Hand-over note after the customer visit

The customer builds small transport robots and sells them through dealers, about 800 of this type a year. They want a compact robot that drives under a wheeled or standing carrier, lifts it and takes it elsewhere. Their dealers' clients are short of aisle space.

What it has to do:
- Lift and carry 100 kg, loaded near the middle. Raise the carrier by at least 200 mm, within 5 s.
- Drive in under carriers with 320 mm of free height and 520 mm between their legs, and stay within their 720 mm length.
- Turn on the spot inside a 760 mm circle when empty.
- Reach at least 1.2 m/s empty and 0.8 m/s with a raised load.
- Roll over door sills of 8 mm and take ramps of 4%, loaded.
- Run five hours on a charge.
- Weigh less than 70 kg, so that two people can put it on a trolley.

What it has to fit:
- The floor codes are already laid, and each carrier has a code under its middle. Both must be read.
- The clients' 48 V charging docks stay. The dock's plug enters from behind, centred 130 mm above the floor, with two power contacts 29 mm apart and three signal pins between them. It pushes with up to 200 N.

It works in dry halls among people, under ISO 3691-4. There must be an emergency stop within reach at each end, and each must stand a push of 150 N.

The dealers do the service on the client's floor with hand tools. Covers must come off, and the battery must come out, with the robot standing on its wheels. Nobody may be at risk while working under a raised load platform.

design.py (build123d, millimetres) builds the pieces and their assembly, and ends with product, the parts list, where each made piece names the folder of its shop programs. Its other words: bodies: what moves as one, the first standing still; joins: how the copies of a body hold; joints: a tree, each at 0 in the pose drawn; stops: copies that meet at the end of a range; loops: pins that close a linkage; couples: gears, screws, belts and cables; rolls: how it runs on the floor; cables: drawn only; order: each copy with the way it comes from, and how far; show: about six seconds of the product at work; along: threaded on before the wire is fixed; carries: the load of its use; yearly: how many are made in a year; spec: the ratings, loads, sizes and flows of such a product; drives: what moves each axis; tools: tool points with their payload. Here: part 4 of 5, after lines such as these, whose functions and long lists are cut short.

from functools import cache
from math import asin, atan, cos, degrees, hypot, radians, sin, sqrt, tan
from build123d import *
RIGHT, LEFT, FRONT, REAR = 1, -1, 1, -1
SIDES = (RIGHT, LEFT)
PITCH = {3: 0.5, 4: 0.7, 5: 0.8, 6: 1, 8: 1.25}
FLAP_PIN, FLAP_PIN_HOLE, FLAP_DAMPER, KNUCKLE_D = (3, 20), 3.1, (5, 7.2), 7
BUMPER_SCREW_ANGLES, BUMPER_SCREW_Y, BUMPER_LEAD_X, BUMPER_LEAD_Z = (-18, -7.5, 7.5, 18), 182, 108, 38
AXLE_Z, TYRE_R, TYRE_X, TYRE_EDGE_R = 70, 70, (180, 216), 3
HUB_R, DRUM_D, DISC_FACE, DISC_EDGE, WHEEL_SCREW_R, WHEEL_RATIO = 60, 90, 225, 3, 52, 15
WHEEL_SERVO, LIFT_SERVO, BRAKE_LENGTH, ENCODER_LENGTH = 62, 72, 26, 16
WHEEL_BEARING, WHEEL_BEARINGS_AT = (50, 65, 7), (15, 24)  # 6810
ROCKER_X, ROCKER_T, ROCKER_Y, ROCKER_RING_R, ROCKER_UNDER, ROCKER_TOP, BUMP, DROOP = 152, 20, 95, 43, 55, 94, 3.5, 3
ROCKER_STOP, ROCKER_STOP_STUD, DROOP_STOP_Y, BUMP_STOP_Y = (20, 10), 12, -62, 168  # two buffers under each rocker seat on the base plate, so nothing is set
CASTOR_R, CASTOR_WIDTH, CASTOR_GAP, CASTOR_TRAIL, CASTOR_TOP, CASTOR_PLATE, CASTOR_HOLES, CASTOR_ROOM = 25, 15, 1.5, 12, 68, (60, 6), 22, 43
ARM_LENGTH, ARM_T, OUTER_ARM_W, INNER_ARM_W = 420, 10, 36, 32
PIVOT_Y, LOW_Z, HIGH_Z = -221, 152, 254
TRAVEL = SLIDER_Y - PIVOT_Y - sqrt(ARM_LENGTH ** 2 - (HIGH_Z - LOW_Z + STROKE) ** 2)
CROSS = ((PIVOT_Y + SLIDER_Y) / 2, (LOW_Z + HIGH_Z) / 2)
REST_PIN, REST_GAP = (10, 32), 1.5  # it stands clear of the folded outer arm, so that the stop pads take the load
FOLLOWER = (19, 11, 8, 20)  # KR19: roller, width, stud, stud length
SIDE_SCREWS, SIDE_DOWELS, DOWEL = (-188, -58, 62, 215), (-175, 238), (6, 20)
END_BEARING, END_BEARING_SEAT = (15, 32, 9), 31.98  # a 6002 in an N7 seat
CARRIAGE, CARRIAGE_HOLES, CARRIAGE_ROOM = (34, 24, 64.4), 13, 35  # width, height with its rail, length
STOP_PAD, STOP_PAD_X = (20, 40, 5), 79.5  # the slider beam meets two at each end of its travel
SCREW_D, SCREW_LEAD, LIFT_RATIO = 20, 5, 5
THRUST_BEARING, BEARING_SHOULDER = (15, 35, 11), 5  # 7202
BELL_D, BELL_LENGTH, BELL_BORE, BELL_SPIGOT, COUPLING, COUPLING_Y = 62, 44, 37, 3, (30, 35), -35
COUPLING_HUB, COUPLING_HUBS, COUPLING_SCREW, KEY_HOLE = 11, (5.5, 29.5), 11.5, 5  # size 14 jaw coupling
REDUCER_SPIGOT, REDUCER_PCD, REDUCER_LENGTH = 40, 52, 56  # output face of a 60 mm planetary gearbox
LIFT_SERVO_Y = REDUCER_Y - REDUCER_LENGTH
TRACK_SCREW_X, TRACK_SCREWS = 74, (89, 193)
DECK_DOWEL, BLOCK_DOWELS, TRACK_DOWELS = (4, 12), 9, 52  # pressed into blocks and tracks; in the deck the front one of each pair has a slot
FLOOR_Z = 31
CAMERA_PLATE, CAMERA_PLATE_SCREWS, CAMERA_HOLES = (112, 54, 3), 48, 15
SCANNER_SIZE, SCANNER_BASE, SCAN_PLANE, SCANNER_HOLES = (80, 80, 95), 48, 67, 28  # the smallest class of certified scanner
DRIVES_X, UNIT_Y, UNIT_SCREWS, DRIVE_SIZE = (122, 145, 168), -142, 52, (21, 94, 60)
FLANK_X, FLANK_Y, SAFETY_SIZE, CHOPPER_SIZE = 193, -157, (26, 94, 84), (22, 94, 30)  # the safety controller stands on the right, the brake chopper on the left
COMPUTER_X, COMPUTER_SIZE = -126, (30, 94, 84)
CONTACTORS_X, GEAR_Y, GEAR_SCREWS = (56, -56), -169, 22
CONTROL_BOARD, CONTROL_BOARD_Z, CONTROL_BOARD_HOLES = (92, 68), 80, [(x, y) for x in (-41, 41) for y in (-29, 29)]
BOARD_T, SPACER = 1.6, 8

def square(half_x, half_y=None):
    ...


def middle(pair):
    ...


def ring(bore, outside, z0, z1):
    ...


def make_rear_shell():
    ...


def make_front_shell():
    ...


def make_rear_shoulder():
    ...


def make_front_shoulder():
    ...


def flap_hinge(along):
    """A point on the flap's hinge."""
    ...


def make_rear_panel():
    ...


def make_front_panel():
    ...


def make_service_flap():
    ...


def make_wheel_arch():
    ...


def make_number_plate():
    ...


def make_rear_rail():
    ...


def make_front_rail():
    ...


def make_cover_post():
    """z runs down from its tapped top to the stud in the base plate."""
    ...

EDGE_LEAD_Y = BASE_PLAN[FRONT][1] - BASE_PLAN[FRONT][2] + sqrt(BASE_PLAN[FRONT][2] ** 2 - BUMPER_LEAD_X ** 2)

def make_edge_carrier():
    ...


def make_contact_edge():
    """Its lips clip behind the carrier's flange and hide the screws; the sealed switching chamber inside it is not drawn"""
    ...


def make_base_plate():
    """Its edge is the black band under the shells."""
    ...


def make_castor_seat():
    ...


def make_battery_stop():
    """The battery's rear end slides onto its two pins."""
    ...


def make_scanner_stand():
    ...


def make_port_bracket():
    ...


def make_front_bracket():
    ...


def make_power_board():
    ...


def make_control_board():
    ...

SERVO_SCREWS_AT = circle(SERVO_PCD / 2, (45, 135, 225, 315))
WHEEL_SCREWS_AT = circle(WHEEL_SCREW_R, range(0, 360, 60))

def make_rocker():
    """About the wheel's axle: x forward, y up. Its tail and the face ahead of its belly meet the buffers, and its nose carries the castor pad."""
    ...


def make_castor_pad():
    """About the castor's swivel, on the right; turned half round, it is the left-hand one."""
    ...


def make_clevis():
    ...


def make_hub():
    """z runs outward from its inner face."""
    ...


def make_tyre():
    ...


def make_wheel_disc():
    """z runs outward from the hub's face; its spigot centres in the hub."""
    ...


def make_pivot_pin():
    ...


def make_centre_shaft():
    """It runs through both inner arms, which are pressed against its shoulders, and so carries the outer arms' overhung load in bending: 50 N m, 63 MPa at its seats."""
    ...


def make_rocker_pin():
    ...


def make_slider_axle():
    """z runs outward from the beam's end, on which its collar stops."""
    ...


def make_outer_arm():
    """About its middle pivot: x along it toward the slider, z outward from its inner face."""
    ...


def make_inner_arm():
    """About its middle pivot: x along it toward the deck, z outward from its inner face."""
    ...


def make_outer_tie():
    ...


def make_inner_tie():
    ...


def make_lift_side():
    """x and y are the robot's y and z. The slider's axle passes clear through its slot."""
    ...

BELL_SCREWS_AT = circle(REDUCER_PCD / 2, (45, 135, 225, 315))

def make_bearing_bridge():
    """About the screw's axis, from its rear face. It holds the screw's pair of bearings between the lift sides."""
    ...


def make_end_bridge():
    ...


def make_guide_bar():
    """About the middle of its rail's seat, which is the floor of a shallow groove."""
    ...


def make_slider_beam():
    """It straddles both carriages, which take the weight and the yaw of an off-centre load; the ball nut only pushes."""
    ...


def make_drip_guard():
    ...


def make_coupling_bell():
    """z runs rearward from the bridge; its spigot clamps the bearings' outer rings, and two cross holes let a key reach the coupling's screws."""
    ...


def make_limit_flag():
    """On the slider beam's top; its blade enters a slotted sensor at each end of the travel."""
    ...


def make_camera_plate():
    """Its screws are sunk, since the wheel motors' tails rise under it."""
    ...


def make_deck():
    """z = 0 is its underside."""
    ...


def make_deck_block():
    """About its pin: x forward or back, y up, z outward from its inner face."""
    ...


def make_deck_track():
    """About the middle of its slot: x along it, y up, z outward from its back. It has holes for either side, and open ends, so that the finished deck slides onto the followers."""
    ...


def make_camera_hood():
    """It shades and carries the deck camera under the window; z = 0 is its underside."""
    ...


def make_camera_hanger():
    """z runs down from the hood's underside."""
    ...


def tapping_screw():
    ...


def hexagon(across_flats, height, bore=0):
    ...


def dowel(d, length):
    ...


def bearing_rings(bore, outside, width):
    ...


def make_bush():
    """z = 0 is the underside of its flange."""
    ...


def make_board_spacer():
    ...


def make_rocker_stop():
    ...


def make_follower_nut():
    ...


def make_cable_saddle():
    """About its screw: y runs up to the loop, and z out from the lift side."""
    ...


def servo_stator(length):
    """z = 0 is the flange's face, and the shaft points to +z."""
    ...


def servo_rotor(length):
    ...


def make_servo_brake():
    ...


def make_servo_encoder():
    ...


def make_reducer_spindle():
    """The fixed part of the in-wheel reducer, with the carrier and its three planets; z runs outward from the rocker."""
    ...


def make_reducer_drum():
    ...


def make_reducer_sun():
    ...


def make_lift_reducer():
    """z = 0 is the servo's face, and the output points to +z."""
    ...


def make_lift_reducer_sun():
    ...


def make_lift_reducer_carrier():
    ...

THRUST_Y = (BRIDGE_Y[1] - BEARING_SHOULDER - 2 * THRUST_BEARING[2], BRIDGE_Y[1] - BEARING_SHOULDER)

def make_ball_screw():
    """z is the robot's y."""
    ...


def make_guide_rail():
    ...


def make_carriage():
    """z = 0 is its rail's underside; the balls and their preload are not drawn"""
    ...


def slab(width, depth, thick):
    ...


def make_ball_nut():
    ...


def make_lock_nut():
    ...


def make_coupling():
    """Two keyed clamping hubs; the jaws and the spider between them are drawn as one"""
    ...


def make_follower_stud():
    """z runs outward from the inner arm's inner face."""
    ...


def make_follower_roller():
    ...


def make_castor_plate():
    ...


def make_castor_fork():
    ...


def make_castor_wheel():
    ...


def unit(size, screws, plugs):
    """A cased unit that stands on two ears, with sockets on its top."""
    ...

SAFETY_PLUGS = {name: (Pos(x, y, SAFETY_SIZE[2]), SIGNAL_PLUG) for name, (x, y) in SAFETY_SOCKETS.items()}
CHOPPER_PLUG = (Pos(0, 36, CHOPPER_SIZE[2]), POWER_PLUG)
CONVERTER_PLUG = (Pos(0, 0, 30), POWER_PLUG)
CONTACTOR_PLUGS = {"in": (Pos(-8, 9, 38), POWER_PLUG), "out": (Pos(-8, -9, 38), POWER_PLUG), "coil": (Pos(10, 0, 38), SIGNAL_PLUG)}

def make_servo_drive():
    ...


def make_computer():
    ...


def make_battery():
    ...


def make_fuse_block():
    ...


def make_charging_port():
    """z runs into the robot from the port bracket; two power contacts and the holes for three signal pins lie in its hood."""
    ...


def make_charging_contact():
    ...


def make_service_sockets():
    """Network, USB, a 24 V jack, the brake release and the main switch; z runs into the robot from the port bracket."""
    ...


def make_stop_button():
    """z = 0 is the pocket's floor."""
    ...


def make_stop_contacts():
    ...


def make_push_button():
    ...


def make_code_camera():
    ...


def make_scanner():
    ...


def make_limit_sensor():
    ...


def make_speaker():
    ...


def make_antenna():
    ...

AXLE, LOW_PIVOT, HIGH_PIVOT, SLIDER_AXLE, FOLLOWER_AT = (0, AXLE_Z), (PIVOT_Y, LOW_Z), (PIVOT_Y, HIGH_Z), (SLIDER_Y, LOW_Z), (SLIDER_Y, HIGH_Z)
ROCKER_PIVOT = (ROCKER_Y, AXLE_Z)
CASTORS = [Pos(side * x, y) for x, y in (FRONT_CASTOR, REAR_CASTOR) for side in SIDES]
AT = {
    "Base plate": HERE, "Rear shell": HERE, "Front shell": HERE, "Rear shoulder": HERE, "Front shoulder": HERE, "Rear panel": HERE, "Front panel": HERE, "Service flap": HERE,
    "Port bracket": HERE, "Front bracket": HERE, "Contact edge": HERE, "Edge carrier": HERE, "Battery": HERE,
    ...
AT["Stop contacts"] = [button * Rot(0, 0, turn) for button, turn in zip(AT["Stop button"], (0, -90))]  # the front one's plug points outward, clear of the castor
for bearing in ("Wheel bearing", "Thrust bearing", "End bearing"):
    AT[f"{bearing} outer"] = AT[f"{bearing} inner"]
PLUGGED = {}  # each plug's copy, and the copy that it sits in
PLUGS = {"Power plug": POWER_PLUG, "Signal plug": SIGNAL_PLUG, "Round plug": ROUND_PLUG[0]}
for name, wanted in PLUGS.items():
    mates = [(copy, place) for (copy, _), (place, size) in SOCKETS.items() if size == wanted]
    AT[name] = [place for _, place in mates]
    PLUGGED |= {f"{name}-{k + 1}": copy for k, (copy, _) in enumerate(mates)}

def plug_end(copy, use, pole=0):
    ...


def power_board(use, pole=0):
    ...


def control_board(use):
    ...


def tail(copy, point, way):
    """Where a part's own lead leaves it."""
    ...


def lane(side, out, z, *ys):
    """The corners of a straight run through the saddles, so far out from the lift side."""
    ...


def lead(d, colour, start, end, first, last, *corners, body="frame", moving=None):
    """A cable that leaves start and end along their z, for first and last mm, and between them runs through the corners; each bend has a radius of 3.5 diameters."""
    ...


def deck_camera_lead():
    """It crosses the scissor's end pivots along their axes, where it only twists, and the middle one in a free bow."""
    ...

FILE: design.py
# Rails
#   48 V, 15 Ah: battery with its own manager, which the main switch behind the flap turns on. The fuse block holds the main fuse (30 A, on single cores of 4 mm2), the charging
#       fuse (10 A) and the converter's (5 A), both on 1 mm2. The battery is charged at 6 A through the rear port and the power board's blocking diodes.
#   48 V drive bus, 17 A rated and 50 A peak, on 4 mm2 and XT60 plugs: contactor 1 closes first and charges the bus through 47 ohm; contactor 2 bridges the resistor 0.5 s later.
#       Each branch has a blade fuse of its own on the power board: 10 A for each wheel's drive (5 A rated, limited to 15 A) and 15 A for the lift's (10 A rated, limited to 20 A),
#       on 2 x 1.5 mm2; 7.5 A for the brake chopper, on 2 x 1 mm2, which holds the bus under 57 V with 300 W for 10 s. The control board reads the bus voltage.
#   24 V, 4 A: the converter; it feeds safety controller, scanner, the drives' logic, computer and control board. The computer feeds both cameras and their lamps.
#   24 V safety, 2 A: the safety controller's tested outputs. They feed each contactor's coil, both safe-torque-off channels of each drive, and the three brakes.
#       It reads both stop buttons (two NC contacts each), the contact edge (8k2) and the scanner's two outputs on their own inputs, the three encoders through the drives,
#       and the contactors' mirror contacts before each start. By the measured speed it switches the scanner's fields: 1.1 m at 1.47 m/s, and also at the 1 m/s that it allows
#       with the deck raised. A button or the edge has the drives ramp down at 1.5 m/s2, or at 0.6 with the deck raised; at standstill, or at once if the ramp isn't kept, it takes torque and brake supply away
#       and opens both contactors, until the reset button is pressed. With the edge still pressed, a reset allows 0.1 m/s backward; any more, or any move forward, trips it again.
#       The scanner stops the robot in the same way but leaves the contactors closed, and the robot goes on when its field is free.
#   24 V wheel brake release: the hold-to-run switch behind the flap feeds the release inputs of drives 1 and 3, from the converter or, with a flat battery, from the jack beside it,
#       and only while both contactors are open. The lift's brake has no release: only its drive lowers the deck.
#   5 V and 3.3 V, 0.5 A: on the control board, for microcontroller, inertial unit and CAN.
# Drives 1, 2 and 3 serve the left wheel, the lift and the right wheel: the motor cable carries three phases and the 24 V brake, the encoder has its own.
# The control board runs the CAN bus (drives, battery, safety controller), reads both limit sensors and the start button, and sounds the speaker.
#     The open charging port has a CAN bus of its own, on a transceiver that bears 60 V; its three signal pins have surge diodes.
# The computer reads both cameras and the scanner, and serves the antennas and the sockets behind the flap.
# The harness is tied into five saddles on each lift side; the wheel motors' leads hang free from the one under the right arch.
CABLES = [
    lead(4.5, "red", plug_end("Battery-1", "power", 1), plug_end("Fuse block-1", "battery", 1), 6, 27),  # battery to the fuses, plus
    lead(4.5, "black", plug_end("Battery-1", "power", -1), plug_end("Fuse block-1", "battery", -1), 7, 10, (179, 161, 118)),  # battery to the fuses, minus
    lead(4.5, "red", plug_end("Fuse block-1", "main", 1), power_board("battery", 1), 19, 25, *lane(RIGHT, 10.5, 118.5, 68, -80)),  # main fuse to the power board, plus
    lead(4.5, "black", plug_end("Fuse block-1", "main", -1), power_board("battery", -1), 20, 31, *lane(RIGHT, 11, 113, 84, -88)),  # main fuse to the power board, minus
    lead(5.5, "red", plug_end("Fuse block-1", "branches"), power_board("branches"), 24, 25, *lane(RIGHT, 5.5, 114, 86, -38), (109, -89, 127)),  # charging fuse and converter fuse
    lead(6, "red", plug_end("Charging port-1", "power"), power_board("charger"), 31, 22, (-25, -224, 73), (-92, -188, 103), (-16, -85, 83)),  # charging
    lead(4.5, "red", power_board("contactor 1", -1), plug_end("Contactor-1", "in"), 18, 47),  # to contactor 1
    lead(4.5, "red", plug_end("Contactor-1", "out"), power_board("contactor 1", 1), 55, 13, (23, -127, 78)),  # from contactor 1
    lead(4.5, "red", power_board("contactor 2", -1), plug_end("Contactor-2", "in"), 53, 22),  # to contactor 2
    lead(4.5, "red", plug_end("Contactor-2", "out"), power_board("contactor 2", 1), 16, 55, (-28, -154, 111)),  # from contactor 2
    lead(6.5, "red", power_board("drive 1"), plug_end("Servo drive-1", "supply"), 25, 50, (88, -121, 103)),  # drive 1 supply
    lead(6.5, "red", power_board("drive 2"), plug_end("Servo drive-2", "supply"), 25, 21, (101, -127, 103), (115, -158, 152)),  # drive 2 supply
    lead(6.5, "red", power_board("drive 3"), plug_end("Servo drive-3", "supply"), 24, 25, (111, -166, 122), (142, -168, 134)),  # drive 3 supply
    lead(5.5, "red", power_board("chopper"), plug_end("Brake chopper-1", "lead"), 26, 20, (-91, -120, 127)),  # brake chopper
    lead(5.5, "black", power_board("converter"), plug_end("Converter-1", "lead"), 61, 60),  # converter
    lead(5.5, "orange", plug_end("Wheel brake-1", "power"), plug_end("Servo drive-3", "motor"), 9, 27, (84, -95, 87), (89, -111, 126), (142, -143, 127), moving="right rocker"),  # right wheel motor and brake
    lead(5.5, "orange", plug_end("Wheel brake-2", "power"), plug_end("Servo drive-1", "motor"), 17, 20, (110, -127, 133), moving="left rocker"),  # left wheel motor and brake
    lead(5.5, "orange", plug_end("Lift brake-1", "power"), plug_end("Servo drive-2", "motor"), 30, 23, (78, -204, 102), (101, -121, 90), (122, -108, 137)),  # lift motor and brake
    lead(4, "green", plug_end("Wheel encoder-1", "signal"), plug_end("Servo drive-3", "encoder"), 6, 22, (54, -74, 70), (95, -107, 126), moving="right rocker"),  # right wheel encoder
    lead(4, "green", plug_end("Wheel encoder-2", "signal"), plug_end("Servo drive-1", "encoder"), 14, 13, (96, -112, 130), (115, -125, 134), moving="left rocker"),  # left wheel encoder
    lead(4, "green", plug_end("Lift encoder-1", "signal"), plug_end("Servo drive-2", "encoder"), 22, 20, (77, -191, 108), (94, -155, 118)),  # lift encoder
    lead(3, "green", plug_end("Servo drive-1", "speed"), plug_end("Safety controller-1", "speed 1"), 20, 20),  # drive 1: its encoder to the safety controller
    lead(3, "green", plug_end("Servo drive-2", "speed"), plug_end("Safety controller-1", "speed 2"), 7, 34),  # drive 2: its encoder to the safety controller
    lead(3, "green", plug_end("Servo drive-3", "speed"), plug_end("Safety controller-1", "speed 3"), 37, 39),  # drive 3: its encoder to the safety controller
    lead(3, "black", power_board("coil 1"), plug_end("Contactor-1", "coil"), 21, 19),  # coil and mirror contact 1
    lead(3, "black", power_board("coil 2"), plug_end("Contactor-2", "coil"), 26, 29),  # coil and mirror contact 2
    lead(3, "yellow", power_board("safety 1"), plug_end("Servo drive-1", "safety"), 19, 13, (85, -125, 127)),  # drive 1: logic supply, safe torque off and brake supply
    lead(3, "yellow", power_board("safety 2"), plug_end("Servo drive-2", "safety"), 18, 12, (35, -98, 120), (119, -104, 127)),  # drive 2: logic supply, safe torque off and brake supply
    lead(3, "yellow", power_board("safety 3"), plug_end("Servo drive-3", "safety"), 18, 10, (59, -100, 132), (137, -115, 132)),  # drive 3: logic supply, safe torque off and brake supply
    lead(4, "yellow", power_board("safety"), plug_end("Safety controller-1", "board"), 67, 25, (110, -102, 132)),  # safety controller: supply, outputs and mirror contacts
    lead(3, "black", plug_end("Service sockets-1", "release"), power_board("release"), 16, 20, (91, -216, 97), (81, -175, 107)),  # wheel brake release
    lead(3, "blue", plug_end("Servo drive-1", "bus out"), plug_end("Servo drive-2", "bus in"), 13, 15),  # CAN, drive 1 to 2
    lead(3, "blue", plug_end("Servo drive-2", "bus out"), plug_end("Servo drive-3", "bus in"), 13, 15),  # CAN, drive 2 to 3
    lead(3, "blue", control_board("drives"), plug_end("Servo drive-1", "bus in"), 49, 14, (-135, -117, 130), (-44, -113, 116), (71, -134, 121)),  # CAN to the drives
    lead(3, "black", power_board("computer"), plug_end("Computer-1", "supply"), 16, 22, (-90, -118, 120), (-108, -131, 127)),  # computer supply
    lead(3, "blue", plug_end("Computer-1", "bus"), control_board("computer"), 23, 39),  # computer link
    lead(3, "black", power_board("control"), control_board("supply"), 26, 31, (-87, -102, 121), (-167, -102, 126)),  # control supply and bus voltage
    lead(4, "grey", plug_end("Code camera-1", "lead"), plug_end("Computer-1", "floor camera"), 12, 30, (-105, -111, 131)),  # floor camera
    deck_camera_lead(),  # deck camera
    lead(4, "grey", plug_end("Scanner-1", "data"), plug_end("Computer-1", "scanner"), 8, 20, *lane(LEFT, 8, 98.5, 255, 69), (-117, -90, 144)),  # scanner data
    lead(4, "grey", plug_end("Service sockets-1", "data"), plug_end("Computer-1", "service"), 20, 20, (-63, -228, 107), (-90, -161, 113), (-123, -161, 146)),  # service sockets
    lead(3, "black", plug_end("Battery-1", "switch"), plug_end("Service sockets-1", "switch"), 13, 15, (122, 0, 113), (116, -68, 124), (85, -123, 108), (78, -197, 95)),  # main switch
    lead(5, "yellow", plug_end("Scanner-1", "safety"), plug_end("Safety controller-1", "scanner"), 11, 28, (113, 255, 110), (110, 56, 121), (115, -63, 136)),  # scanner supply, its two outputs and the inputs that switch its fields
    lead(3, "yellow", plug_end("Stop contacts-1", "lead"), plug_end("Safety controller-1", "rear stop"), 20, 19, (70, -207, 114), (96, -150, 122)),  # rear stop
    lead(3, "yellow", plug_end("Stop contacts-2", "lead"), plug_end("Safety controller-1", "front stop"), 21, 25, (118, 113, 127), (118, 57, 121), (113, -68, 130)),  # front stop
    lead(3, "yellow", tail("Contact edge-1", (BUMPER_LEAD_X, EDGE_LEAD_Y, BUMPER_LEAD_Z), (0, -1, 0)), plug_end("Safety controller-1", "edge"), 9, 18, (108, 230, 95), (121, 6, 115), (117, -64, 128)),  # contact edge
    lead(3, "blue", control_board("safety"), plug_end("Safety controller-1", "control"), 41, 20, (-143, -85, 137), (-42, -136, 105), (81, -125, 120), (129, -101, 124)),  # safety controller: CAN and reset
    lead(3, "blue", plug_end("Battery-1", "bus"), control_board("battery"), 17, 46, *lane(LEFT, 8, 132, -14, -61)),  # battery CAN
    lead(3, "blue", plug_end("Charging port-1", "bus"), control_board("charger"), 17, 24, (-78, -189, 104), (-110, -89, 113), (-164, -94, 104)),  # charger CAN and sense
    lead(2.5, "black", tail("Limit sensor-1", (-4.5, -4, 8), (0, -1, 0)), control_board("upper limit"), 4, 21, (-75, -73, 165), (-92, -116, 128), (-177, -121, 138)),  # upper limit
    lead(2.5, "black", tail("Limit sensor-2", (-4.5, 4, 8), (0, 1, 0)), control_board("lower limit"), 19, 39, (-111, 239, 189), *lane(LEFT, 13.5, 117.5, 219, -65)),  # lower limit
    lead(2.5, "black", plug_end("Push button-1", "lead"), control_board("start"), 40, 20, *lane(LEFT, 14, 122, 71, -64), (-181, -141, 119)),  # start button
    lead(2.5, "black", plug_end("Push button-2", "lead"), control_board("reset"), 25, 26, *lane(LEFT, 6, 115.5, 82, -55), (-149, -114, 135)),  # reset button
    lead(2, "black", plug_end("Speaker-1", "lead"), control_board("speaker"), 11, 17, *lane(LEFT, 3.5, 113, 185, -61), (-178, -146, 124)),  # speaker
    lead(2, "black", plug_end("Antenna-1", "lead"), plug_end("Computer-1", "right antenna"), 8, 19, (35, 270, 167), (-115, 265, 91), *lane(LEFT, 13, 115, 90, -68)),  # right antenna
    lead(2, "black", plug_end("Antenna-2", "lead"), plug_end("Computer-1", "left antenna"), 10, 14, (-114, 242, 187), *lane(LEFT, 4.5, 117.5, 219, -45)),  # left antenna
]


# ---------------------------------------------------------------- the product

CAP_SCREWS = {
    "Arch screw": (4, 12), "Post screw": (4, 12), "Cover screw": (4, 12), "Bracket screw": (5, 12), "Port screw": (3, 8), "Saddle screw": (4, 10), "Ear screw": (4, 10),
    "Service screw": (3, 6), "Speaker screw": (3, 6), "Battery screw": (5, 12), "Unit screw": (4, 8), "Board screw": (3, 6),
    "Seat screw": (5, 12), "Rear castor screw": (5, 8), "Front castor screw": (5, 18), "Pad screw": (6, 25), "Clevis screw": (5, 25), "Wheel servo screw": (5, 35),
    "Wheel screw": (5, 55), "Side screw": (6, 25), "Bridge screw": (6, 25), "Nut screw": (6, 20), "Bell screw": (5, 80), "Lift servo screw": (5, 16), "Flag screw": (3, 8),
    "Sensor screw": (3, 8), "Pin screw": (6, 12), "Block screw": (6, 16), "Track screw": (6, 10), "Hood screw": (6, 16),
    "Coupling screw": (3, 10), "Battery stop screw": (5, 25), "Flank screw": (4, 10), "Flap striker": (4, 18), "Rear guide screw": (5, 45),
    "Front guide screw": (5, 25), "Rail screw": (4, 18), "Carriage screw": (4, 18), "Hanger screw": (4, 12),
}
SUNK_SCREWS = {"Camera screw": (3, 8), "Outer tie screw": (5, 20), "Inner tie screw": (5, 20), "Edge screw": (3, 10), "Guard screw": (3, 10), "Camera plate screw": (3, 10),
               "Scanner screw": (5, 12), "Stand screw": (5, 12)}

ALUMINIUM, SHEET, C45 = "aluminium 6061-T6", "aluminium 5052-H32", "steel C45"
ORANGE, CHARCOAL, BLACK, GREY, BLACKENED, ZINC = "#f4700f plastic", "#303032 plastic", "#1b1b1d paint", "#a4a6a9 paint", "blackened steel", "zinc steel"
MADE = {
    "Base plate": (ALUMINIUM, BLACK), "Rear shell": ("ABS V0", ORANGE), "Front shell": ("ABS V0", ORANGE), "Rear shoulder": ("ABS V0", CHARCOAL),
    "Front shoulder": ("ABS V0", CHARCOAL), "Rear panel": ("ABS V0", CHARCOAL), "Front panel": ("ABS V0", CHARCOAL), "Service flap": ("ABS V0", CHARCOAL),
    "Wheel arch": ("ABS V0", CHARCOAL), "Number plate": ("ABS", ORANGE), "Cover post": (ALUMINIUM, "aluminium"), "Port bracket": ("steel DC01", BLACK),
    "Front bracket": ("steel DC01", BLACK), "Scanner stand": (SHEET, BLACK), "Battery stop": (ALUMINIUM, "aluminium"), "Castor seat": ("steel DC01", ZINC),
    "Power board": ("FR4", "green plastic"), "Control board": ("FR4", "green plastic"), "Castor pad": (ALUMINIUM, BLACK), "Clevis": (ALUMINIUM, BLACK),
    "Rocker": (ALUMINIUM, BLACK), "Rocker pin": (C45, BLACKENED), "Hub": (ALUMINIUM, BLACK), "Tyre": ("TPU", "black rubber"), "Wheel disc": (ALUMINIUM, BLACK),
    "Lift side": (C45, BLACKENED), "Bearing bridge": (ALUMINIUM, BLACK), "End bridge": (ALUMINIUM, BLACK), "Coupling bell": (ALUMINIUM, BLACK),
    "Slider beam": (ALUMINIUM, BLACK), "Slider axle": (C45, BLACKENED), "Guide bar": (ALUMINIUM, "aluminium"), "Limit flag": ("steel DC01", ZINC),
    "Camera plate": (SHEET, BLACK), "Outer arm": ("structural steel S355", BLACKENED), "Inner arm": ("structural steel S355", BLACKENED),
    "Outer tie": (ALUMINIUM, BLACK), "Inner tie": (ALUMINIUM, BLACK), "Pivot pin": (C45, BLACKENED), "Centre shaft": (C45, BLACKENED), "Camera hanger": (SHEET, BLACK),
    "Deck": (ALUMINIUM, GREY), "Deck block": (ALUMINIUM, BLACK), "Deck track": (C45, BLACKENED), "Camera hood": (ALUMINIUM, BLACK), "Drip guard": (SHEET, BLACK),
    "Rear rail": (SHEET, "aluminium"), "Front rail": (SHEET, "aluminium"),
}


def placed(name, piece):
    return [piece.moved(place) for place in AT[name]]


def every(*names):
    return [f"{name}-{k + 1}" for name in names for k in range(len(AT[name]))]


def share(k, of, *names):
    """The k-th of so many equal shares of each piece's copies."""
    return [copy for name in names for copy in every(name)[k * len(AT[name]) // of:(k + 1) * len(AT[name]) // of]]


def bought(name, material, finish, grams, threads=()):
    return {"bought": name, "material": material, "finish": finish, "grams": grams} | ({"threads": list(threads)} if threads else {})


def thread(d, start, end, male=False, pitch=None):
    return {"male": male, "d": d, "pitch": pitch or PITCH[d], "from": list(start), "to": list(end)}


def holes(m, points, z0, z1):
    return [thread(m, (x, y, z0), (x, y, z1)) for x, y in points]


WHEEL_MOTOR = "brushless servo motor 48 V 200 W, 0.64 N m, 3000 rpm, 60 mm flange, with 24 V power-off brake and safety-rated sine encoder"
WHEEL_GEAR = "in-wheel planetary reducer 15:1, 30 N m, on two 6810 bearings with lip seal"
LIFT_MOTOR = "brushless servo motor 48 V 400 W, 1.27 N m, 3000 rpm, 60 mm flange, with 24 V power-off brake and safety-rated absolute encoder"
LIFT_GEAR = "planetary gearbox 5:1, 36 N m, 60 mm frame, with a short keyed output shaft 14"
BALL_SCREW = "ball screw SFU2005 with flanged nut and wipers, ends machined and keyed"
CASTOR = "twin-wheel swivel castor 50 mm, antistatic polyurethane, 80 kg"
STOP = "emergency stop button 22 mm, twist release, with 2 NC contact block 24 V 3 A on a four-pole socket"
PORT = "docking charge connector 60 V 20 A with CAN and sense pins"
THRUST = "angular contact ball bearing 7202 B, 15 x 35 x 11"
CAM_FOLLOWER = "needle roller cam follower KR19"
BUSH = bought("flanged plain bush 15 x 17 x 9, PTFE-lined bronze", "phosphor bronze", "bronze", 5)
BOUGHT = {
    "Wheel stator": bought(WHEEL_MOTOR, "aluminium", BLACK, 650), "Wheel rotor": bought(WHEEL_MOTOR, "steel", "steel", 280),
    "Wheel brake": bought(WHEEL_MOTOR, "steel", BLACKENED, 330), "Wheel encoder": bought(WHEEL_MOTOR, "PBT-GF30", "black plastic", 60),
    "Reducer spindle": bought(WHEEL_GEAR, "steel", "steel", 680, holes(5, SERVO_SCREWS_AT, 0, 8)),
    "Reducer drum": bought(WHEEL_GEAR, "steel", BLACKENED, 1150, holes(5, WHEEL_SCREWS_AT, 18, 9)),
    "Reducer sun": bought(WHEEL_GEAR, "steel", "steel", 90), "Wheel seal": bought(WHEEL_GEAR, "rubber NBR", "black rubber", 12),
    "Wheel bearing inner": bought(WHEEL_GEAR, "steel", "steel", 20), "Wheel bearing outer": bought(WHEEL_GEAR, "steel", "steel", 32),
    "Lift stator": bought(LIFT_MOTOR, "aluminium", BLACK, 900), "Lift rotor": bought(LIFT_MOTOR, "steel", "steel", 340),
    "Lift brake": bought(LIFT_MOTOR, "steel", BLACKENED, 330), "Lift encoder": bought(LIFT_MOTOR, "PBT-GF30", "black plastic", 60),
    "Lift reducer": bought(LIFT_GEAR, "steel", BLACKENED, 650, holes(5, SERVO_SCREWS_AT, 0, 12) + holes(5, BELL_SCREWS_AT, REDUCER_LENGTH, REDUCER_LENGTH - 13)),
    "Lift reducer sun": bought(LIFT_GEAR, "steel", "steel", 65), "Lift reducer carrier": bought(LIFT_GEAR, "steel", "steel", 125),
    "Ball screw": bought(BALL_SCREW, "steel", "steel", 630, [thread(15, (0, 0, THRUST_Y[0] + 1), (0, 0, COUPLING_Y), True, 1)]),
    "Ball nut": bought(BALL_SCREW, "steel", "steel", 360),
    "Lock nut": bought("precision lock nut M15x1", "steel", BLACKENED, 15, [thread(15, (0, 0, 0), (0, 0, 7), pitch=1)]),
    "Coupling": bought("jaw coupling size 14, keyed clamping hubs 12 and 14 mm, spider 64 Sh D, 16 N m, 32 N m peak", "aluminium", "aluminium", 45,
                       [thread(3, (-0.5, COUPLING_SCREW, z), (-9, COUPLING_SCREW, z)) for z in COUPLING_HUBS]),
    "Guide rail": bought("profile rail size 15, cut to 232", "steel", "steel", 300),
    "Carriage": bought("ball carriage size 15, narrow, preloaded, 14 kN, 175 N m", "steel", "steel", 190, holes(4, square(CARRIAGE_HOLES), CARRIAGE[1], CARRIAGE[1] - 6)),
    "Stop pad": bought("self-adhesive buffer pad 20 x 40 x 5, polyurethane 95 Sh A", "polyurethane", "#b8862e plastic", 5),
    "Thrust bearing inner": bought(THRUST, "steel", "steel", 15), "Thrust bearing outer": bought(THRUST, "steel", "steel", 30),
    "End bearing inner": {"bought": "BEARING 6002"}, "End bearing outer": {"bought": "BEARING 6002"},
    "Follower stud": bought(CAM_FOLLOWER, "steel", "steel", 16, [thread(8, (0, 0, ARM_T), (0, 0, FOLLOWER[3]), True)]), "Follower roller": bought(CAM_FOLLOWER, "steel", "steel", 16),
    "Follower nut": {"bought": "ISO7040 M8", "finish": BLACKENED}, "Rocker bush": BUSH, "Side bush": BUSH, "Arm bush": BUSH,
    "Pin washer": bought("large washer DIN 440 M6", "steel", BLACKENED, 5),
    **dict.fromkeys(("Side dowel", "Bridge dowel", "End dowel", "Guide dowel", "Shell dowel", "Battery pin"), {"bought": "ISO2338 6x20"}),
    "Rest pin": {"bought": "ISO2338 10x32"}, "Flap pin": {"bought": "ISO2338 3x20"}, "Deck dowel": {"bought": "ISO2338 4x12"},
    "Castor plate": bought(CASTOR, "steel", ZINC, 170, holes(5, square(CASTOR_HOLES), CASTOR_TOP, CASTOR_TOP - CASTOR_PLATE[1])),
    "Castor fork": bought(CASTOR, "steel", BLACKENED, 150), "Castor wheel": bought(CASTOR, "polyurethane", "black plastic", 40),
    "Rocker stop": bought("stop buffer 20 x 10 with an M6 stud, polyurethane 90 Sh A", "polyurethane", "#b8862e plastic", 10, [thread(6, (0, 0, 0), (0, 0, -ROCKER_STOP_STUD), True)]),
    "Flap magnet": {"bought": "MAGNET 6x3"}, "Striker nut": {"bought": "ISO4032 M4"},
    "Cable saddle": bought("screw-on cable saddle 34 x 18", "PA6", "black plastic", 2),
    "Cable clip": bought("self-adhesive clip for a 4 mm cable", "PA6", "black plastic", 0.3), "Cable tie": bought("cable tie 4.8 with an eye", "PA6", "black plastic", 1),
    "Contact edge": bought("safety contact edge 8k2 with lead, clip-on profile 18 x 11", "rubber EPDM", "black rubber", 110),
    "Edge carrier": bought("aluminium T-rail for a contact edge, bent and drilled to order", "aluminium", "aluminium", 50),
    "Battery": bought("lithium-ion battery pack 48 V 15 Ah with BMS protection, thermistors, CAN, an input for the main switch and a pull strap", "aluminium", "#27467a paint", 4600),
    "Flap damper": bought("silicone sleeve 3 x 5, squeezed between the knuckles", "silicone", "black rubber", 0.2),
    "Guard pad": bought("self-adhesive foam tape 20 x 2.8", "foam", "black rubber", 0.5),
    "Servo drive": bought("servo drive 48 V 15 A, 40 A peak, CANopen, with 24 V logic supply, two-channel safe torque off, safe brake output, a release input that feeds the brake "
                          "without logic supply, encoder feed-through and a torque limit by position", "aluminium", "dark grey paint", 220),
    "Safety controller": bought("safety controller 24 V 5 W, PL e, two-channel inputs, tested outputs, contactor monitoring, CAN, and three encoder inputs for safe stop 1, "
                                "safely limited speed and safe direction", "PC", "yellow plastic", 230),
    "Brake chopper": bought("brake chopper 57 V with resistor, 300 W for 10 s", "aluminium", "aluminium", 130),
    "Fuse block": bought("fuse block 58 V with lid and blade fuses 30 A, 10 A and 5 A", "PBT-GF30", "black plastic", 70),
    "Computer": bought("fanless navigation computer 24 V 15 W with Wi-Fi", "aluminium", "aluminium", 420,
                       [thread(3, (-COMPUTER_SIZE[0] / 2, x, CONTROL_BOARD_Z - FLOOR_Z + y), (7 - COMPUTER_SIZE[0] / 2, x, CONTROL_BOARD_Z - FLOOR_Z + y)) for x, y in CONTROL_BOARD_HOLES]),
    "Contactor": bought("DC contactor 60 V 50 A with mirror contact, coil 24 V 3 W", "PBT-GF30", "black plastic", 130),
    "Converter": bought("DC-DC converter 48 V to 24 V 100 W", "aluminium", "aluminium", 95),
    "Board spacer": bought("hex spacer M3 x 8, male and female", "brass", "brass", 2, [thread(3, (0, 0, 0), (0, 0, -5), True), thread(3, (0, 0, SPACER), (0, 0, SPACER - 6))]),
    "Code camera": bought("code camera with ring lamp 24 V 3 W", "aluminium", BLACK, 130, holes(3, square(CAMERA_HOLES), 0, 7)),
    "Scanner": bought("safety laser scanner 80 x 80 x 95, type 3, PL d, 24 V 6 W, 5 m field, with two safety outputs and four inputs that switch its fields", "aluminium", "yellow paint", 800,
                      holes(5, square(SCANNER_HOLES), 0, 9)),
    "Limit sensor": bought("slotted optical sensor 24 V with lead", "PBT-GF30", "black plastic", 4),
    "Speaker": bought("speaker 8 ohm 2 W with socket", "ABS", "black plastic", 20),
    "Antenna": bought("Wi-Fi patch antenna with a socket in its M8 stud", "ABS", "light grey plastic", 10, [thread(8, (0, 0, 0), (0, 0, -9), True)]),
    "Antenna nut": {"bought": "ISO4035 M8"},
    "Stop button": bought(STOP, "PA6", "#a3161c plastic", 20, [thread(22, (0, 0, -2), (0, 0, -16), True, 1)]),
    "Stop contacts": bought(STOP, "PA6", "black plastic", 30, [thread(22, (0, 0, -6), (0, 0, -17), pitch=1)]),
    "Push button": bought("push button 12 mm 24 V 1 A with socket", "stainless steel", "steel", 12, [thread(12, (0, 0, 0), (0, 0, -14), True, 0.75)]),
    "Button nut": bought("panel nut M12x0.75", "brass", "chrome", 1.4, [thread(12, (0, 0, 0), (0, 0, 3), pitch=0.75)]),
    "Charging port": bought(PORT, "PBT-GF30 V0", "black plastic", 60), "Charging contact": bought(PORT, "brass", "brass", 6),
    "Service sockets": bought("panel block with RJ45, USB, 24 V jack, hold-to-run release for the wheel brakes and main switch 60 V 1 A", "ABS", "black plastic", 35),
    "Power plug": bought("keyed latching power plug 60 V 40 A, 60 A peak", "PA6", "yellow plastic", 5), "Signal plug": bought("keyed latching signal plug 60 V 3 A", "PA6", "grey plastic", 2),
    "Round plug": bought("round snap-in plug 30 V 1 A", "brass", "chrome", 1.5),
    "Post insert": {"bought": "INSERT M4x8"}, "Panel screw": {"bought": "TAPPING 2.9x9.5"},
    **{name: {"bought": f"ISO4762 M{m}x{length}", "finish": ZINC if name == "Pin screw" else BLACKENED} for name, (m, length) in CAP_SCREWS.items()},
    **{name: {"bought": f"ISO10642 M{m}x{length}", "finish": BLACKENED} for name, (m, length) in SUNK_SCREWS.items()},
}

HANDS = ("right", "left")
CORNERS = ("right front", "left front", "right rear", "left rear")
SERVO_PARTS = ("Wheel stator", "Wheel brake", "Wheel encoder")
BODIES = {
    "frame": ["Base plate-1"],
    "slider": every("Slider beam", "Ball nut", "Nut screw", "Slider axle", "Carriage", "Carriage screw", "Limit flag", "Flag screw") + share(3, 5, "Pin washer", "Pin screw"),
    "screw": every("Ball screw", "Thrust bearing inner", "End bearing inner", "Lock nut", "Coupling", "Coupling screw", "Lift reducer carrier"),
    "lift rotor": every("Lift rotor", "Lift reducer sun"),
    "inner arms": every("Inner arm", "Inner tie", "Inner tie screw", "Centre shaft", "Cable tie", "Rest pin", "Follower stud", "Follower nut") + share(0, 2, "Pivot pin") + share(1, 2, "Cable clip")
    + share(1, 5, "Pin washer", "Pin screw") + share(2, 5, "Pin washer", "Pin screw"),
    "outer arms": every("Outer arm", "Arm bush", "Outer tie", "Outer tie screw") + ["Cable clip-2"],
    "deck": every("Deck", "Deck block", "Deck track", "Deck dowel", "Camera hood", "Camera hanger", "Block screw", "Track screw", "Hood screw", "Hanger screw")
    + share(1, 2, "Pivot pin", "Code camera", "Camera screw") + share(4, 5, "Pin washer", "Pin screw") + ["Cable clip-1", *[plug for plug, copy in PLUGGED.items() if copy == "Code camera-2"]],
    "flap": every("Service flap", "Flap magnet"),
}
X, Y, Z = [1, 0, 0], [0, 1, 0], [0, 0, 1]


def hinge(name, parent, at, axis, **more):
    return {"name": name, "type": "hinge", "on": parent, "moves": name, "at": list(at), "axis": list(axis), **more}


JOINTS = [
    {"name": "lift", "type": "slide", "on": "frame", "moves": "slider", "at": [0, *SLIDER_AXLE], "axis": [0, -1, 0], "range": [0, TRAVEL]},
    hinge("screw", "frame", (0, THRUST_Y[1], LOW_Z), Y), hinge("lift rotor", "frame", (0, LIFT_SERVO_Y, LOW_Z), Y),
    hinge("inner arms", "frame", (0, *LOW_PIVOT), X), hinge("outer arms", "inner arms", (0, *CROSS), X), hinge("deck", "outer arms", (0, *HIGH_PIVOT), X),
    hinge("flap", "frame", flap_hinge(0), flap_hinge(1) - flap_hinge(0), range=[0, 80], holds_by=["Flap damper-1", "Service flap-1"]),
]
STOPS = [{"joint": "lift", "at": 0, "between": ["Slider beam-1", "Stop pad-3"]}, {"joint": "lift", "at": TRAVEL, "between": ["Slider beam-1", "Stop pad-1"]},
         {"joint": "flap", "at": 0, "between": ["Flap magnet-1", "Flap striker-1"]}]
COUPLES = [{"follows": "screw", "drive": "lift", "ratio": 360 / SCREW_LEAD, "between": ["Ball screw-1", "Ball nut-1"], "unit": True},
           {"follows": "lift rotor", "drive": "screw", "ratio": LIFT_RATIO, "between": ["Lift reducer sun-1", "Lift reducer carrier-1"], "unit": True}]
# Lift: 1.27 N m through 5:1 at 96% and a lead of 5 at 90%; its servo drive limits the peak to 11.5 N m at the screw. 100 kg ask 4300 N at the bottom.
#     Below that, the drive's torque limit follows the absolute encoder, so that the deck never pushes with more than 1500 N: 6400 N on the slider at the bottom, 2600 at mid stroke
# Wheels: 0.64 N m (1.9 peak) through 15:1 at 90%.
DRIVES = [{"joint": "lift", "by": ["Lift stator-1", "Lift rotor-1"], "rated": 6900, "peak": 13000, "speed": 50, "brake": True}]
for k, (hand, side) in enumerate(zip(HANDS, SIDES)):
    n = k + 1
    BODIES[f"{hand} rocker"] = [*share(k, 2, "Rocker", "Rocker bush", *SERVO_PARTS, "Wheel servo screw", "Reducer spindle", "Wheel bearing inner", "Castor pad", "Pad screw", "Front castor screw"), f"Castor plate-{n}",
                                *[plug for plug, copy in PLUGGED.items() if copy in share(k, 2, *SERVO_PARTS)]]
    BODIES[f"{hand} wheel"] = share(k, 2, "Reducer drum", "Wheel bearing outer", "Wheel seal", "Hub", "Tyre", "Wheel disc", "Wheel screw")
    BODIES[f"{hand} rotor"] = share(k, 2, "Wheel rotor", "Reducer sun")
    BODIES[f"{hand} follower"] = share(k, 2, "Follower roller")
    JOINTS += [hinge(f"{hand} rocker", "frame", (side * ROCKER_X, *ROCKER_PIVOT), X, range=[-BUMP, DROOP], holds_by="load"),
               hinge(f"{hand} wheel", f"{hand} rocker", (side * middle(TYRE_X), *AXLE), X), hinge(f"{hand} rotor", f"{hand} rocker", (side * ROCKER_X, *AXLE), X),
               hinge(f"{hand} follower", "inner arms", (side * TRACK_SCREW_X, *FOLLOWER_AT), X)]
    STOPS += [{"joint": f"{hand} rocker", "at": angle, "between": [f"Rocker-{n}", stop]} for angle, stop in zip((DROOP, -BUMP), share(k, 2, "Rocker stop"))]
    COUPLES.append({"follows": f"{hand} rotor", "drive": f"{hand} wheel", "ratio": -WHEEL_RATIO, "between": [f"Reducer sun-{n}", f"Reducer drum-{n}"], "unit": True})
    DRIVES.append({"joint": f"{hand} wheel", "by": [f"Wheel stator-{n}", f"Wheel rotor-{n}"], "rated": 8.6, "peak": 25, "speed": 1200, "brake": True})
for k, corner in enumerate(CORNERS):
    x, y, _ = CASTORS[k].position
    BODIES[f"{corner} swivel"] = share(k, 4, "Castor fork")
    BODIES[f"{corner} castor"] = share(k, 4, "Castor wheel")
    JOINTS += [hinge(f"{corner} swivel", f"{HANDS[k]} rocker" if k < 2 else "frame", (x, y, CASTOR_TOP - 10), Z), hinge(f"{corner} castor", f"{corner} swivel", (x, y - CASTOR_TRAIL, CASTOR_R), X)]


def joined(how, pieces, hosts):
    """Shares the pieces out evenly over their hosts."""
    return [[piece, hosts[k * len(hosts) // len(pieces)], how] for k, piece in enumerate(pieces)]

# The screws of pins, wheels, drive units and lift are set with threadlocker, which is not listed
JOINS = [
    *joined("overmould", every("Tyre"), every("Hub")), *joined("glue", every("Number plate"), every("Front shell")), *joined("glue", every("Flap pin"), every("Rear panel")),
    *joined("press", every("Post insert"), every("Rear shoulder", "Front shoulder")),  # the inserts are knurled and melted in
    # Bought bushes, dowels and bearings are drawn at their nominal size, without the oversize that holds them
    *joined("press", every("Rocker bush"), every("Rocker")), *joined("press", every("Side bush"), every("Lift side")), *joined("press", every("Arm bush"), every("Outer arm")),
    *joined("press", every("Rocker pin"), every("Clevis")), *joined("press", every("Pivot pin"), every("Inner arm", "Deck block")),
    *joined("press", every("Inner arm"), every("Centre shaft")), *joined("press", every("Rest pin"), every("Inner arm")), *joined("press", every("Slider axle"), every("Slider beam")),
    *joined("press", every("End dowel"), every("End bridge")), *joined("press", every("Guide dowel"), every("Guide bar")),
    *joined("press", every("Deck dowel"), every("Deck block", "Deck track")), *joined("press", every("Battery pin"), every("Battery stop")),
    *joined("press", every("Side dowel", "Shell dowel"), every("Base plate")), *joined("press", every("Bridge dowel"), every("Bearing bridge")),
    *joined("press", every("End bearing inner"), every("Ball screw")), *joined("press", every("End bearing outer"), every("End bridge")),
    # The thrust bearings are a push fit; the lock nut clamps their inner rings and the bell their outer ones
    *joined("press", every("Thrust bearing inner"), every("Ball screw")), *joined("press", every("Thrust bearing outer"), every("Bearing bridge")),
    *joined("glue", every("Stop pad"), every("Bearing bridge", "End bridge")), *joined("glue", every("Cable clip"), ["Deck-1", "Outer tie-1", "Inner arm-2", "Inner arm-2"]),
    ["Guard pad-1", "Drip guard-1", "glue"], ["Flap magnet-1", "Service flap-1", "glue"], ["Cable tie-1", "Centre shaft-1", "tie"], ["Contact edge-1", "Edge carrier-1", "snap"],
    *joined("press", every("Charging contact"), every("Charging port")),
    ["Coupling-1", "Ball screw-1", "clamp"], ["Coupling-1", "Lift reducer carrier-1", "clamp"],
    *[[plug, copy, "press"] for plug, copy in PLUGGED.items()],  # each plug latches in its socket; the latch is not drawn
]


def put(copies, way=None, travel=60):
    """A step of the assembly; copies is a list, or the name of a piece for all its copies."""
    return {"put": every(copies) if isinstance(copies, str) else list(copies)} | ({"from": list(way), "travel": travel} if way else {})


def group(name, steps, way, travel):
    return [{"group": name, "steps": steps}, put([f"@{name}"], way, travel)]


def both_sides(*names, way=1, travel=40):
    """One step for each side and piece: from outside, or from inside with way -1."""
    return [put(share(k, 2, name), (way * side, 0, 0), travel) for name in names for k, side in enumerate(SIDES)]


def radial(name):
    return [put([copy], tuple(place.z_axis.direction), 25) for copy, place in zip(every(name), AT[name])]


ABOVE, BELOW, AHEAD, BEHIND = (0, 0, 1), (0, 0, -1), (0, 1, 0), (0, -1, 0)
LOW_SOCKETS, LIFT_SOCKETS = every("Contactor", "Converter", "Servo drive", "Wheel brake", "Wheel encoder"), [*every("Lift brake", "Lift encoder"), "Code camera-1"]
LATE_SOCKETS = [*every("Battery", "Antenna"), "Code camera-2"]
CASTOR_PARTS = ("Castor plate", "Castor fork", "Castor wheel")


def plug_in(*hosts, then=()):
    """Each plug comes straight into its socket; then is the rest of its way in, from there outward, as on the right side."""
    return [put([copy]) | {"path": [list(place.z_axis.direction * (10 if name == "Round plug" else 20)), *[[x if place.position.X > 0 else -x, y, z] for x, y, z in then]]}
            for name in PLUGS for copy, place in zip(every(name), AT[name]) if PLUGGED[copy] in hosts]


def pin_ends(k, way=1):
    return [put([f"{name}-{2 * k + n + 1}"], (way * side, 0, 0), 20) for name in ("Pin washer", "Pin screw") for n, side in enumerate(SIDES)]


def drive_unit(k):
    out, inside = (SIDES[k], 0, 0), (-SIDES[k], 0, 0)
    own = lambda *names: share(k, 2, *names)
    return group(f"{HANDS[k]} drive unit", [
        put(own("Rocker")), put(own("Rocker bush")[:1], X, 15), put(own("Rocker bush")[1:], (-1, 0, 0), 15),
        put(own("Reducer spindle", "Reducer drum", "Reducer sun", "Wheel seal", "Wheel bearing inner", "Wheel bearing outer"), out),
        put(own(*SERVO_PARTS, "Wheel rotor"), inside), put(own("Wheel servo screw"), inside, 140),
        *group(f"{HANDS[k]} wheel", [put(own("Hub")), put(own("Tyre")) | {"in_place": "poured"}], out, 60),
        put(own("Wheel disc"), out), put(own("Wheel screw"), out, 70),
        *group(f"{HANDS[k]} front castor", [put(own("Castor pad")), put(share(k, 4, *CASTOR_PARTS), BELOW), put(own("Front castor screw"), ABOVE, 30)], BELOW, 30), put(own("Pad screw"), ABOVE, 30)], ABOVE, 160)


def camera(k, mount, way, screws):
    return [*group(f"camera {k + 1}", [put(mount), put(share(k, 2, "Code camera"), way), put(share(k, 2, "Camera screw"), (0, 0, -way[2]), 20)], BELOW, 90), put(screws, BELOW, 90)]


def guide(k):
    return group(f"{HANDS[k]} guide", [
        put(share(k, 2, "Guide bar")), *[put([copy], way, 15) for copy, way in zip(share(k, 2, "Guide dowel"), (BEHIND, AHEAD))],
        put(share(k, 2, "Guide rail"), ABOVE, 20), put(share(k, 2, "Rail screw"), ABOVE, 30), put(share(k, 2, "Carriage"), AHEAD, 80)], AHEAD, 260)


def lift_side(k):
    saddles = [step for name in ("Cable saddle", "Saddle screw") for step in radial(name) if step["put"][0] in share(k, 2, name)]
    return group(f"{HANDS[k]} lift side", [put(share(k, 2, "Lift side")), put(share(k, 2, "Side bush"), (-SIDES[k], 0, 0), 15), *saddles], (SIDES[k], 0, 0), 40)


def inner_arm(k):
    out, inside = (SIDES[k], 0, 0), (-SIDES[k], 0, 0)
    return group(f"{HANDS[k]} inner arm", [
        put(share(k, 2, "Inner arm")), put(share(k, 2, "Rest pin"), inside, 45), put(share(k, 2, "Follower stud", "Follower roller"), inside, 30), put(share(k, 2, "Follower nut"), out, 40)], out, 60)


def cover(k, end):
    return group(f"{end.lower()} cover", [
        put(f"{end} shoulder"), put(share(k, 2, "Post insert"), BELOW, 15), *([put("Antenna", ABOVE, 20), put("Antenna nut", BELOW, 30)] if k else []),
        put(f"{end} shell", BELOW, 40), put(f"{end} rail", BELOW, 160), put(share(k, 2, "Cover screw"), BELOW, 160), *(both_sides("Number plate", travel=10) if k else [])], (0, 2 * k - 1, 0), 340)


ORDER = [
    put("Base plate"), put(every("Side dowel", "Shell dowel", "Clevis"), ABOVE), put("Rocker stop", ABOVE, 30), put("Clevis screw", BELOW, 40),
    *[step for k in (0, 1) for step in group(f"{HANDS[k]} rear castor", [
        put(share(k, 2, "Castor seat")), put(share(k + 2, 4, *CASTOR_PARTS), BELOW), put(share(k, 2, "Rear castor screw"), ABOVE, 20)], ABOVE, 90)],
    put("Seat screw", ABOVE),
    *drive_unit(0), *drive_unit(1), *both_sides("Rocker pin", travel=60), *pin_ends(0, -1),
    put(every("Servo drive", "Computer", "Contactor", "Converter") + every("Board spacer")[:6], ABOVE, 120), put("Unit screw", ABOVE, 120),
    put("Power board", ABOVE, 120), put(every("Board screw")[:6], ABOVE, 120),
    put(every("Board spacer")[6:], (-1, 0, 0), 30), put("Control board") | {"path": [[-10, 0, 0], [0, 0, 120]]}, put(every("Board screw")[6:], (-1, 0, 0), 90),
    put(every("Safety controller", "Brake chopper", "Fuse block"), ABOVE, 120), put("Flank screw", ABOVE, 120), *plug_in(*LOW_SOCKETS),
    *group("battery stop", [put("Battery stop"), put("Battery pin", AHEAD, 25)], ABOVE, 100), put("Battery stop screw", ABOVE, 100),
    *group("lift", [
        put(every("Ball screw", "Ball nut")),
        *group("slider", [put("Slider beam"), *both_sides("Slider axle"), put("Limit flag", ABOVE, 20), put("Flag screw", ABOVE, 30)], BEHIND, 300),
        put("Nut screw", AHEAD, 50),
        *group("bearing bridge", [
            put("Bearing bridge"), *both_sides("Bridge dowel", travel=20), put(share(0, 2, "Stop pad"), AHEAD, 10),
            *[put(share(k, 2, "Thrust bearing inner", "Thrust bearing outer"), BEHIND, 40) for k in (1, 0)]], BEHIND, 70),
        put("Lock nut", BEHIND, 40), put("Coupling bell", BEHIND, 40), *group("coupling", [put("Coupling"), put("Coupling screw", X, 25)], BEHIND, 50),
        put(every("Lift reducer", "Lift reducer sun", "Lift reducer carrier"), BEHIND, 40), put("Bell screw", AHEAD, 90),
        put(every("Lift stator", "Lift rotor", "Lift brake", "Lift encoder"), BEHIND, 50), put("Lift servo screw", BEHIND, 130),
        *guide(0), *guide(1), put("Rear guide screw", BEHIND), put("Carriage screw", ABOVE, 30),
        *group("end bridge", [put("End bridge"), put(every("End bearing inner", "End bearing outer"), BEHIND, 20), *both_sides("End dowel", travel=20), put(share(1, 2, "Stop pad"), BEHIND, 10)], AHEAD, 30),
        put("Front guide screw", AHEAD, 40),
        *lift_side(0), *lift_side(1), *both_sides("Bridge screw"), put("Limit sensor", AHEAD, 25), put("Sensor screw", ABOVE, 30),
        *group("drip guard", [put("Drip guard"), put("Guard pad", BELOW, 10)], ABOVE, 30), put("Guard screw", ABOVE, 30),
        *group("inner frame", [
            put("Centre shaft"), put("Cable tie") | {"in_place": "tied"}, *inner_arm(0), *inner_arm(1), put("Inner tie", ABOVE), *both_sides("Inner tie screw"), put(share(1, 2, "Cable clip"), X, 10)], ABOVE, 120),
        *[put([f"Pivot pin-{k + 1}"], (-side, 0, 0), 30) for k, side in enumerate(SIDES)],
        *[step for k, side in enumerate(SIDES) for step in group(f"{HANDS[k]} outer arm", [put(share(k, 2, "Outer arm")), put(share(k, 2, "Arm bush"), (-side, 0, 0), 15)], (side, 0, 0), 30)],
        put("Outer tie", ABOVE), *both_sides("Outer tie screw"), put(["Cable clip-2"], ABOVE, 10), *[step for k in (1, 2, 3) for step in pin_ends(k)],
        *camera(0, "Camera plate", BELOW, "Camera plate screw"), *plug_in(*LIFT_SOCKETS)], ABOVE, 160),
    put("Side screw", BELOW, 40),
    put("Battery", AHEAD, 270), put("Battery screw", ABOVE, 160), *plug_in("Battery-1", then=([0, 0, 25], [140, 0, 0])),
    *group("scanner", [put("Scanner stand"), put("Scanner", ABOVE), put("Scanner screw", BELOW, 40)], BELOW, 110), put("Stand screw", BELOW, 40), *plug_in("Scanner-1"),
    *group("rear end", [
        put("Rear panel"), *group("flap", [put("Service flap"), put("Flap magnet", AHEAD, 10)], BEHIND, 30), put("Flap damper", AHEAD, 30),
        *[put([copy], tuple(-place.z_axis.direction), 24) for copy, place in zip(every("Flap pin"), AT["Flap pin"])],
        *group("port bracket", [put("Port bracket"), put("Flap striker", BEHIND, 30), put("Striker nut", AHEAD, 20)], AHEAD, 30),
        put(share(0, 2, "Panel screw"), AHEAD, 40), put(["Stop button-1"], BEHIND), put(["Stop contacts-1"], AHEAD, 30),
        put(every("Charging port", "Charging contact"), AHEAD, 40), put("Service sockets", AHEAD, 40), put(every("Port screw", "Service screw"), AHEAD, 40)], BEHIND, 120),
    *group("front end", [
        put("Front panel"), *group("front bracket", [put("Front bracket"), put("Speaker", AHEAD), put("Speaker screw", AHEAD)], BEHIND, 50),
        put(share(1, 2, "Panel screw"), BEHIND, 30), put(["Stop button-2", *every("Push button")], AHEAD), put(["Stop contacts-2", *every("Button nut")], BEHIND, 30)], AHEAD, 120),
    put(every("Bracket screw", "Ear screw"), ABOVE, 160),
    *plug_in(*set(PLUGGED.values()) - {*LOW_SOCKETS, *LIFT_SOCKETS, *LATE_SOCKETS, "Scanner-1"}),
    *both_sides("Wheel arch"), put("Arch screw", ABOVE, 120), put("Cover post", ABOVE, 160),
    *cover(0, "Rear"), *cover(1, "Front"), put("Post screw", ABOVE, 40), *plug_in(*every("Antenna"), then=([0, -40, 0], [0, 0, 100])),
    put("Edge carrier", AHEAD, 160), *radial("Edge screw"), put("Contact edge", AHEAD, 160),
    {"group": "deck", "steps": [
        put("Deck"), *[step for k, copy in enumerate(every("Deck block", "Deck track")) for step in group(f"dowelled {copy.lower()}", [put([copy]), put(share(k, 4, "Deck dowel"), ABOVE, 15)], BELOW, 20)],
        put(["Camera hood-1", "Cable clip-1"], BELOW, 20), put(every("Block screw", "Track screw", "Hood screw"), ABOVE, 30),
        *camera(1, "Camera hanger", ABOVE, "Hanger screw"), *plug_in("Code camera-2")]},
    put(["@deck"]) | {"path": [[0, -35, 0], [0, 0, 100]]},  # its tracks slide onto the followers
    *[put([f"Pivot pin-{k + 3}"], (-side, 0, 0), 35) for k, side in enumerate(SIDES)], *pin_ends(4),
]

if __name__ == "__main__":
    assembly = Compound(children=[
        *placed("Base plate", make_base_plate()),  # Base plate
        *placed("Rear shell", make_rear_shell()),  # Rear shell
        *placed("Front shell", make_front_shell()),  # Front shell
        *placed("Rear shoulder", make_rear_shoulder()),  # Rear shoulder
        *placed("Front shoulder", make_front_shoulder()),  # Front shoulder
        *placed("Rear panel", make_rear_panel()),  # Rear panel
        *placed("Front panel", make_front_panel()),  # Front panel
        *placed("Service flap", make_service_flap()),  # Service flap
        *placed("Wheel arch", make_wheel_arch()),  # Wheel arch
        *placed("Number plate", make_number_plate()),  # Number plate
        *placed("Cover post", make_cover_post()),  # Cover post
        *placed("Port bracket", make_port_bracket()),  # Port bracket
        *placed("Front bracket", make_front_bracket()),  # Front bracket
        *placed("Scanner stand", make_scanner_stand()),  # Scanner stand
        *placed("Battery stop", make_battery_stop()),  # Battery stop
        *placed("Rear rail", make_rear_rail()),  # Rear rail
        *placed("Front rail", make_front_rail()),  # Front rail
        *placed("Castor seat", make_castor_seat()),  # Castor seat
        *placed("Power board", make_power_board()),  # Power board
        *placed("Control board", make_control_board()),  # Control board
        *placed("Castor pad", make_castor_pad()),  # Castor pad
        *placed("Clevis", make_clevis()),  # Clevis
        *placed("Rocker", make_rocker()),  # Rocker
        *placed("Rocker pin", make_rocker_pin()),  # Rocker pin
        *placed("Hub", make_hub()),  # Hub
        *placed("Tyre", make_tyre()),  # Tyre
        *placed("Wheel disc", make_wheel_disc()),  # Wheel disc
        *placed("Lift side", make_lift_side()),  # Lift side
        *placed("Bearing bridge", make_bearing_bridge()),  # Bearing bridge
        *placed("End bridge", make_end_bridge()),  # End bridge
        *placed("Coupling bell", make_coupling_bell()),  # Coupling bell
        *placed("Slider beam", make_slider_beam()),  # Slider beam
        *placed("Slider axle", make_slider_axle()),  # Slider axle
        *placed("Guide bar", make_guide_bar()),  # Guide bar
        *placed("Drip guard", make_drip_guard()),  # Drip guard
        *placed("Limit flag", make_limit_flag()),  # Limit flag
        *placed("Camera plate", make_camera_plate()),  # Camera plate
        *placed("Outer arm", make_outer_arm()),  # Outer arm
        *placed("Inner arm", make_inner_arm()),  # Inner arm
        *placed("Outer tie", make_outer_tie()),  # Outer tie
        *placed("Inner tie", make_inner_tie()),  # Inner tie
        *placed("Pivot pin", make_pivot_pin()),  # Pivot pin
        *placed("Centre shaft", make_centre_shaft()),  # Centre shaft
        *placed("Deck", make_deck()),  # Deck
        *placed("Deck block", make_deck_block()),  # Deck block
        *placed("Deck track", make_deck_track()),  # Deck track
        *placed("Camera hood", make_camera_hood()),  # Camera hood
        *placed("Camera hanger", make_camera_hanger()),  # Camera hanger
        *placed("Edge carrier", make_edge_carrier()),  # Edge carrier
        *placed("Contact edge", make_contact_edge()),  # Contact edge
        *placed("Battery", make_battery()),  # Battery
        *placed("Post insert", ring(4, 5, -8, 0)),  # Post insert
        *placed("Antenna", make_antenna()),  # Antenna
        *placed("Antenna nut", hexagon(13, 4, 8)),  # Antenna nut
        *placed("Flap pin", dowel(*FLAP_PIN)),  # Flap pin
        *placed("Panel screw", tapping_screw()),  # Panel screw
        *placed("Stop button", make_stop_button()),  # Stop button
        *placed("Stop contacts", make_stop_contacts()),  # Stop contacts
        *placed("Push button", make_push_button()),  # Push button
        *placed("Button nut", hexagon(14, 3, 12)),  # Button nut
        *placed("Charging port", make_charging_port()),  # Charging port
        *placed("Charging contact", make_charging_contact()),  # Charging contact
        *placed("Service sockets", make_service_sockets()),  # Service sockets
        *placed("Speaker", make_speaker()),  # Speaker
        *placed("Scanner", make_scanner()),  # Scanner
        *placed("Servo drive", make_servo_drive()),  # Servo drive
        *placed("Computer", make_computer()),  # Computer
        *placed("Contactor", unit((38, 35, 38), GEAR_SCREWS, CONTACTOR_PLUGS.values())),  # Contactor
        *placed("Converter", unit((40, 35, 30), GEAR_SCREWS, [CONVERTER_PLUG])),  # Converter
        *placed("Safety controller", unit(SAFETY_SIZE, UNIT_SCREWS, SAFETY_PLUGS.values())),  # Safety controller
        *placed("Brake chopper", unit(CHOPPER_SIZE, UNIT_SCREWS, [CHOPPER_PLUG])),  # Brake chopper
        *placed("Fuse block", make_fuse_block()),  # Fuse block
        *placed("Board spacer", make_board_spacer()),  # Board spacer
        *placed("Cable saddle", make_cable_saddle()),  # Cable saddle
        *placed("Shell dowel", dowel(*DOWEL)),  # Shell dowel
        *placed("Castor plate", make_castor_plate()),  # Castor plate
        *placed("Castor fork", make_castor_fork()),  # Castor fork
        *placed("Castor wheel", make_castor_wheel()),  # Castor wheel
        *placed("Rocker stop", make_rocker_stop()),  # Rocker stop
        *placed("Rocker bush", make_bush()),  # Rocker bush
        *placed("Side bush", make_bush()),  # Side bush
        *placed("Arm bush", make_bush()),  # Arm bush
        *placed("Wheel stator", servo_stator(WHEEL_SERVO)),  # Wheel stator
        *placed("Wheel rotor", servo_rotor(WHEEL_SERVO)),  # Wheel rotor
        *placed("Wheel brake", make_servo_brake()),  # Wheel brake
        *placed("Wheel encoder", make_servo_encoder()),  # Wheel encoder
        *placed("Reducer spindle", make_reducer_spindle()),  # Reducer spindle
        *placed("Reducer drum", make_reducer_drum()),  # Reducer drum
        *placed("Reducer sun", make_reducer_sun()),  # Reducer sun
        *placed("Wheel seal", ring(WHEEL_BEARING[0] + 0.05, WHEEL_BEARING[1], 0, 5)),  # Wheel seal
        *placed("Wheel bearing inner", bearing_rings(*WHEEL_BEARING)[0]),  # Wheel bearing inner
        *placed("Wheel bearing outer", bearing_rings(*WHEEL_BEARING)[1]),  # Wheel bearing outer
        *placed("Side dowel", dowel(*DOWEL)),  # Side dowel
        *placed("Bridge dowel", dowel(*DOWEL)),  # Bridge dowel
        *placed("End dowel", dowel(*DOWEL)),  # End dowel
        *placed("Guide dowel", dowel(*DOWEL)),  # Guide dowel
        *placed("Battery pin", dowel(*DOWEL)),  # Battery pin
        *placed("Deck dowel", dowel(*DECK_DOWEL)),  # Deck dowel
        *placed("Ball screw", make_ball_screw()),  # Ball screw
        *placed("Ball nut", make_ball_nut()),  # Ball nut
        *placed("Thrust bearing inner", bearing_rings(*THRUST_BEARING)[0]),  # Thrust bearing inner
        *placed("Thrust bearing outer", bearing_rings(*THRUST_BEARING)[1]),  # Thrust bearing outer
        *placed("End bearing inner", bearing_rings(*END_BEARING)[0]),  # End bearing inner
        *placed("End bearing outer", bearing_rings(*END_BEARING)[1]),  # End bearing outer
        *placed("Lock nut", make_lock_nut()),  # Lock nut
        *placed("Coupling", make_coupling()),  # Coupling
        *placed("Lift reducer", make_lift_reducer()),  # Lift reducer
        *placed("Lift reducer sun", make_lift_reducer_sun()),  # Lift reducer sun
        *placed("Lift reducer carrier", make_lift_reducer_carrier()),  # Lift reducer carrier
        *placed("Lift stator", servo_stator(LIFT_SERVO)),  # Lift stator
        *placed("Lift rotor", servo_rotor(LIFT_SERVO)),  # Lift rotor
        *placed("Lift brake", make_servo_brake()),  # Lift brake
        *placed("Lift encoder", make_servo_encoder()),  # Lift encoder
        *placed("Guide rail", make_guide_rail()),  # Guide rail
        *placed("Stop pad", slab(*STOP_PAD)),  # Stop pad
        *placed("Carriage", make_carriage()),  # Carriage
        *placed("Limit sensor", make_limit_sensor()),  # Limit sensor
        *placed("Code camera", make_code_camera()),  # Code camera
        *placed("Rest pin", dowel(*REST_PIN)),  # Rest pin
        *placed("Follower stud", make_follower_stud()),  # Follower stud
        *placed("Follower roller", make_follower_roller()),  # Follower roller
        *placed("Follower nut", make_follower_nut()),  # Follower nut
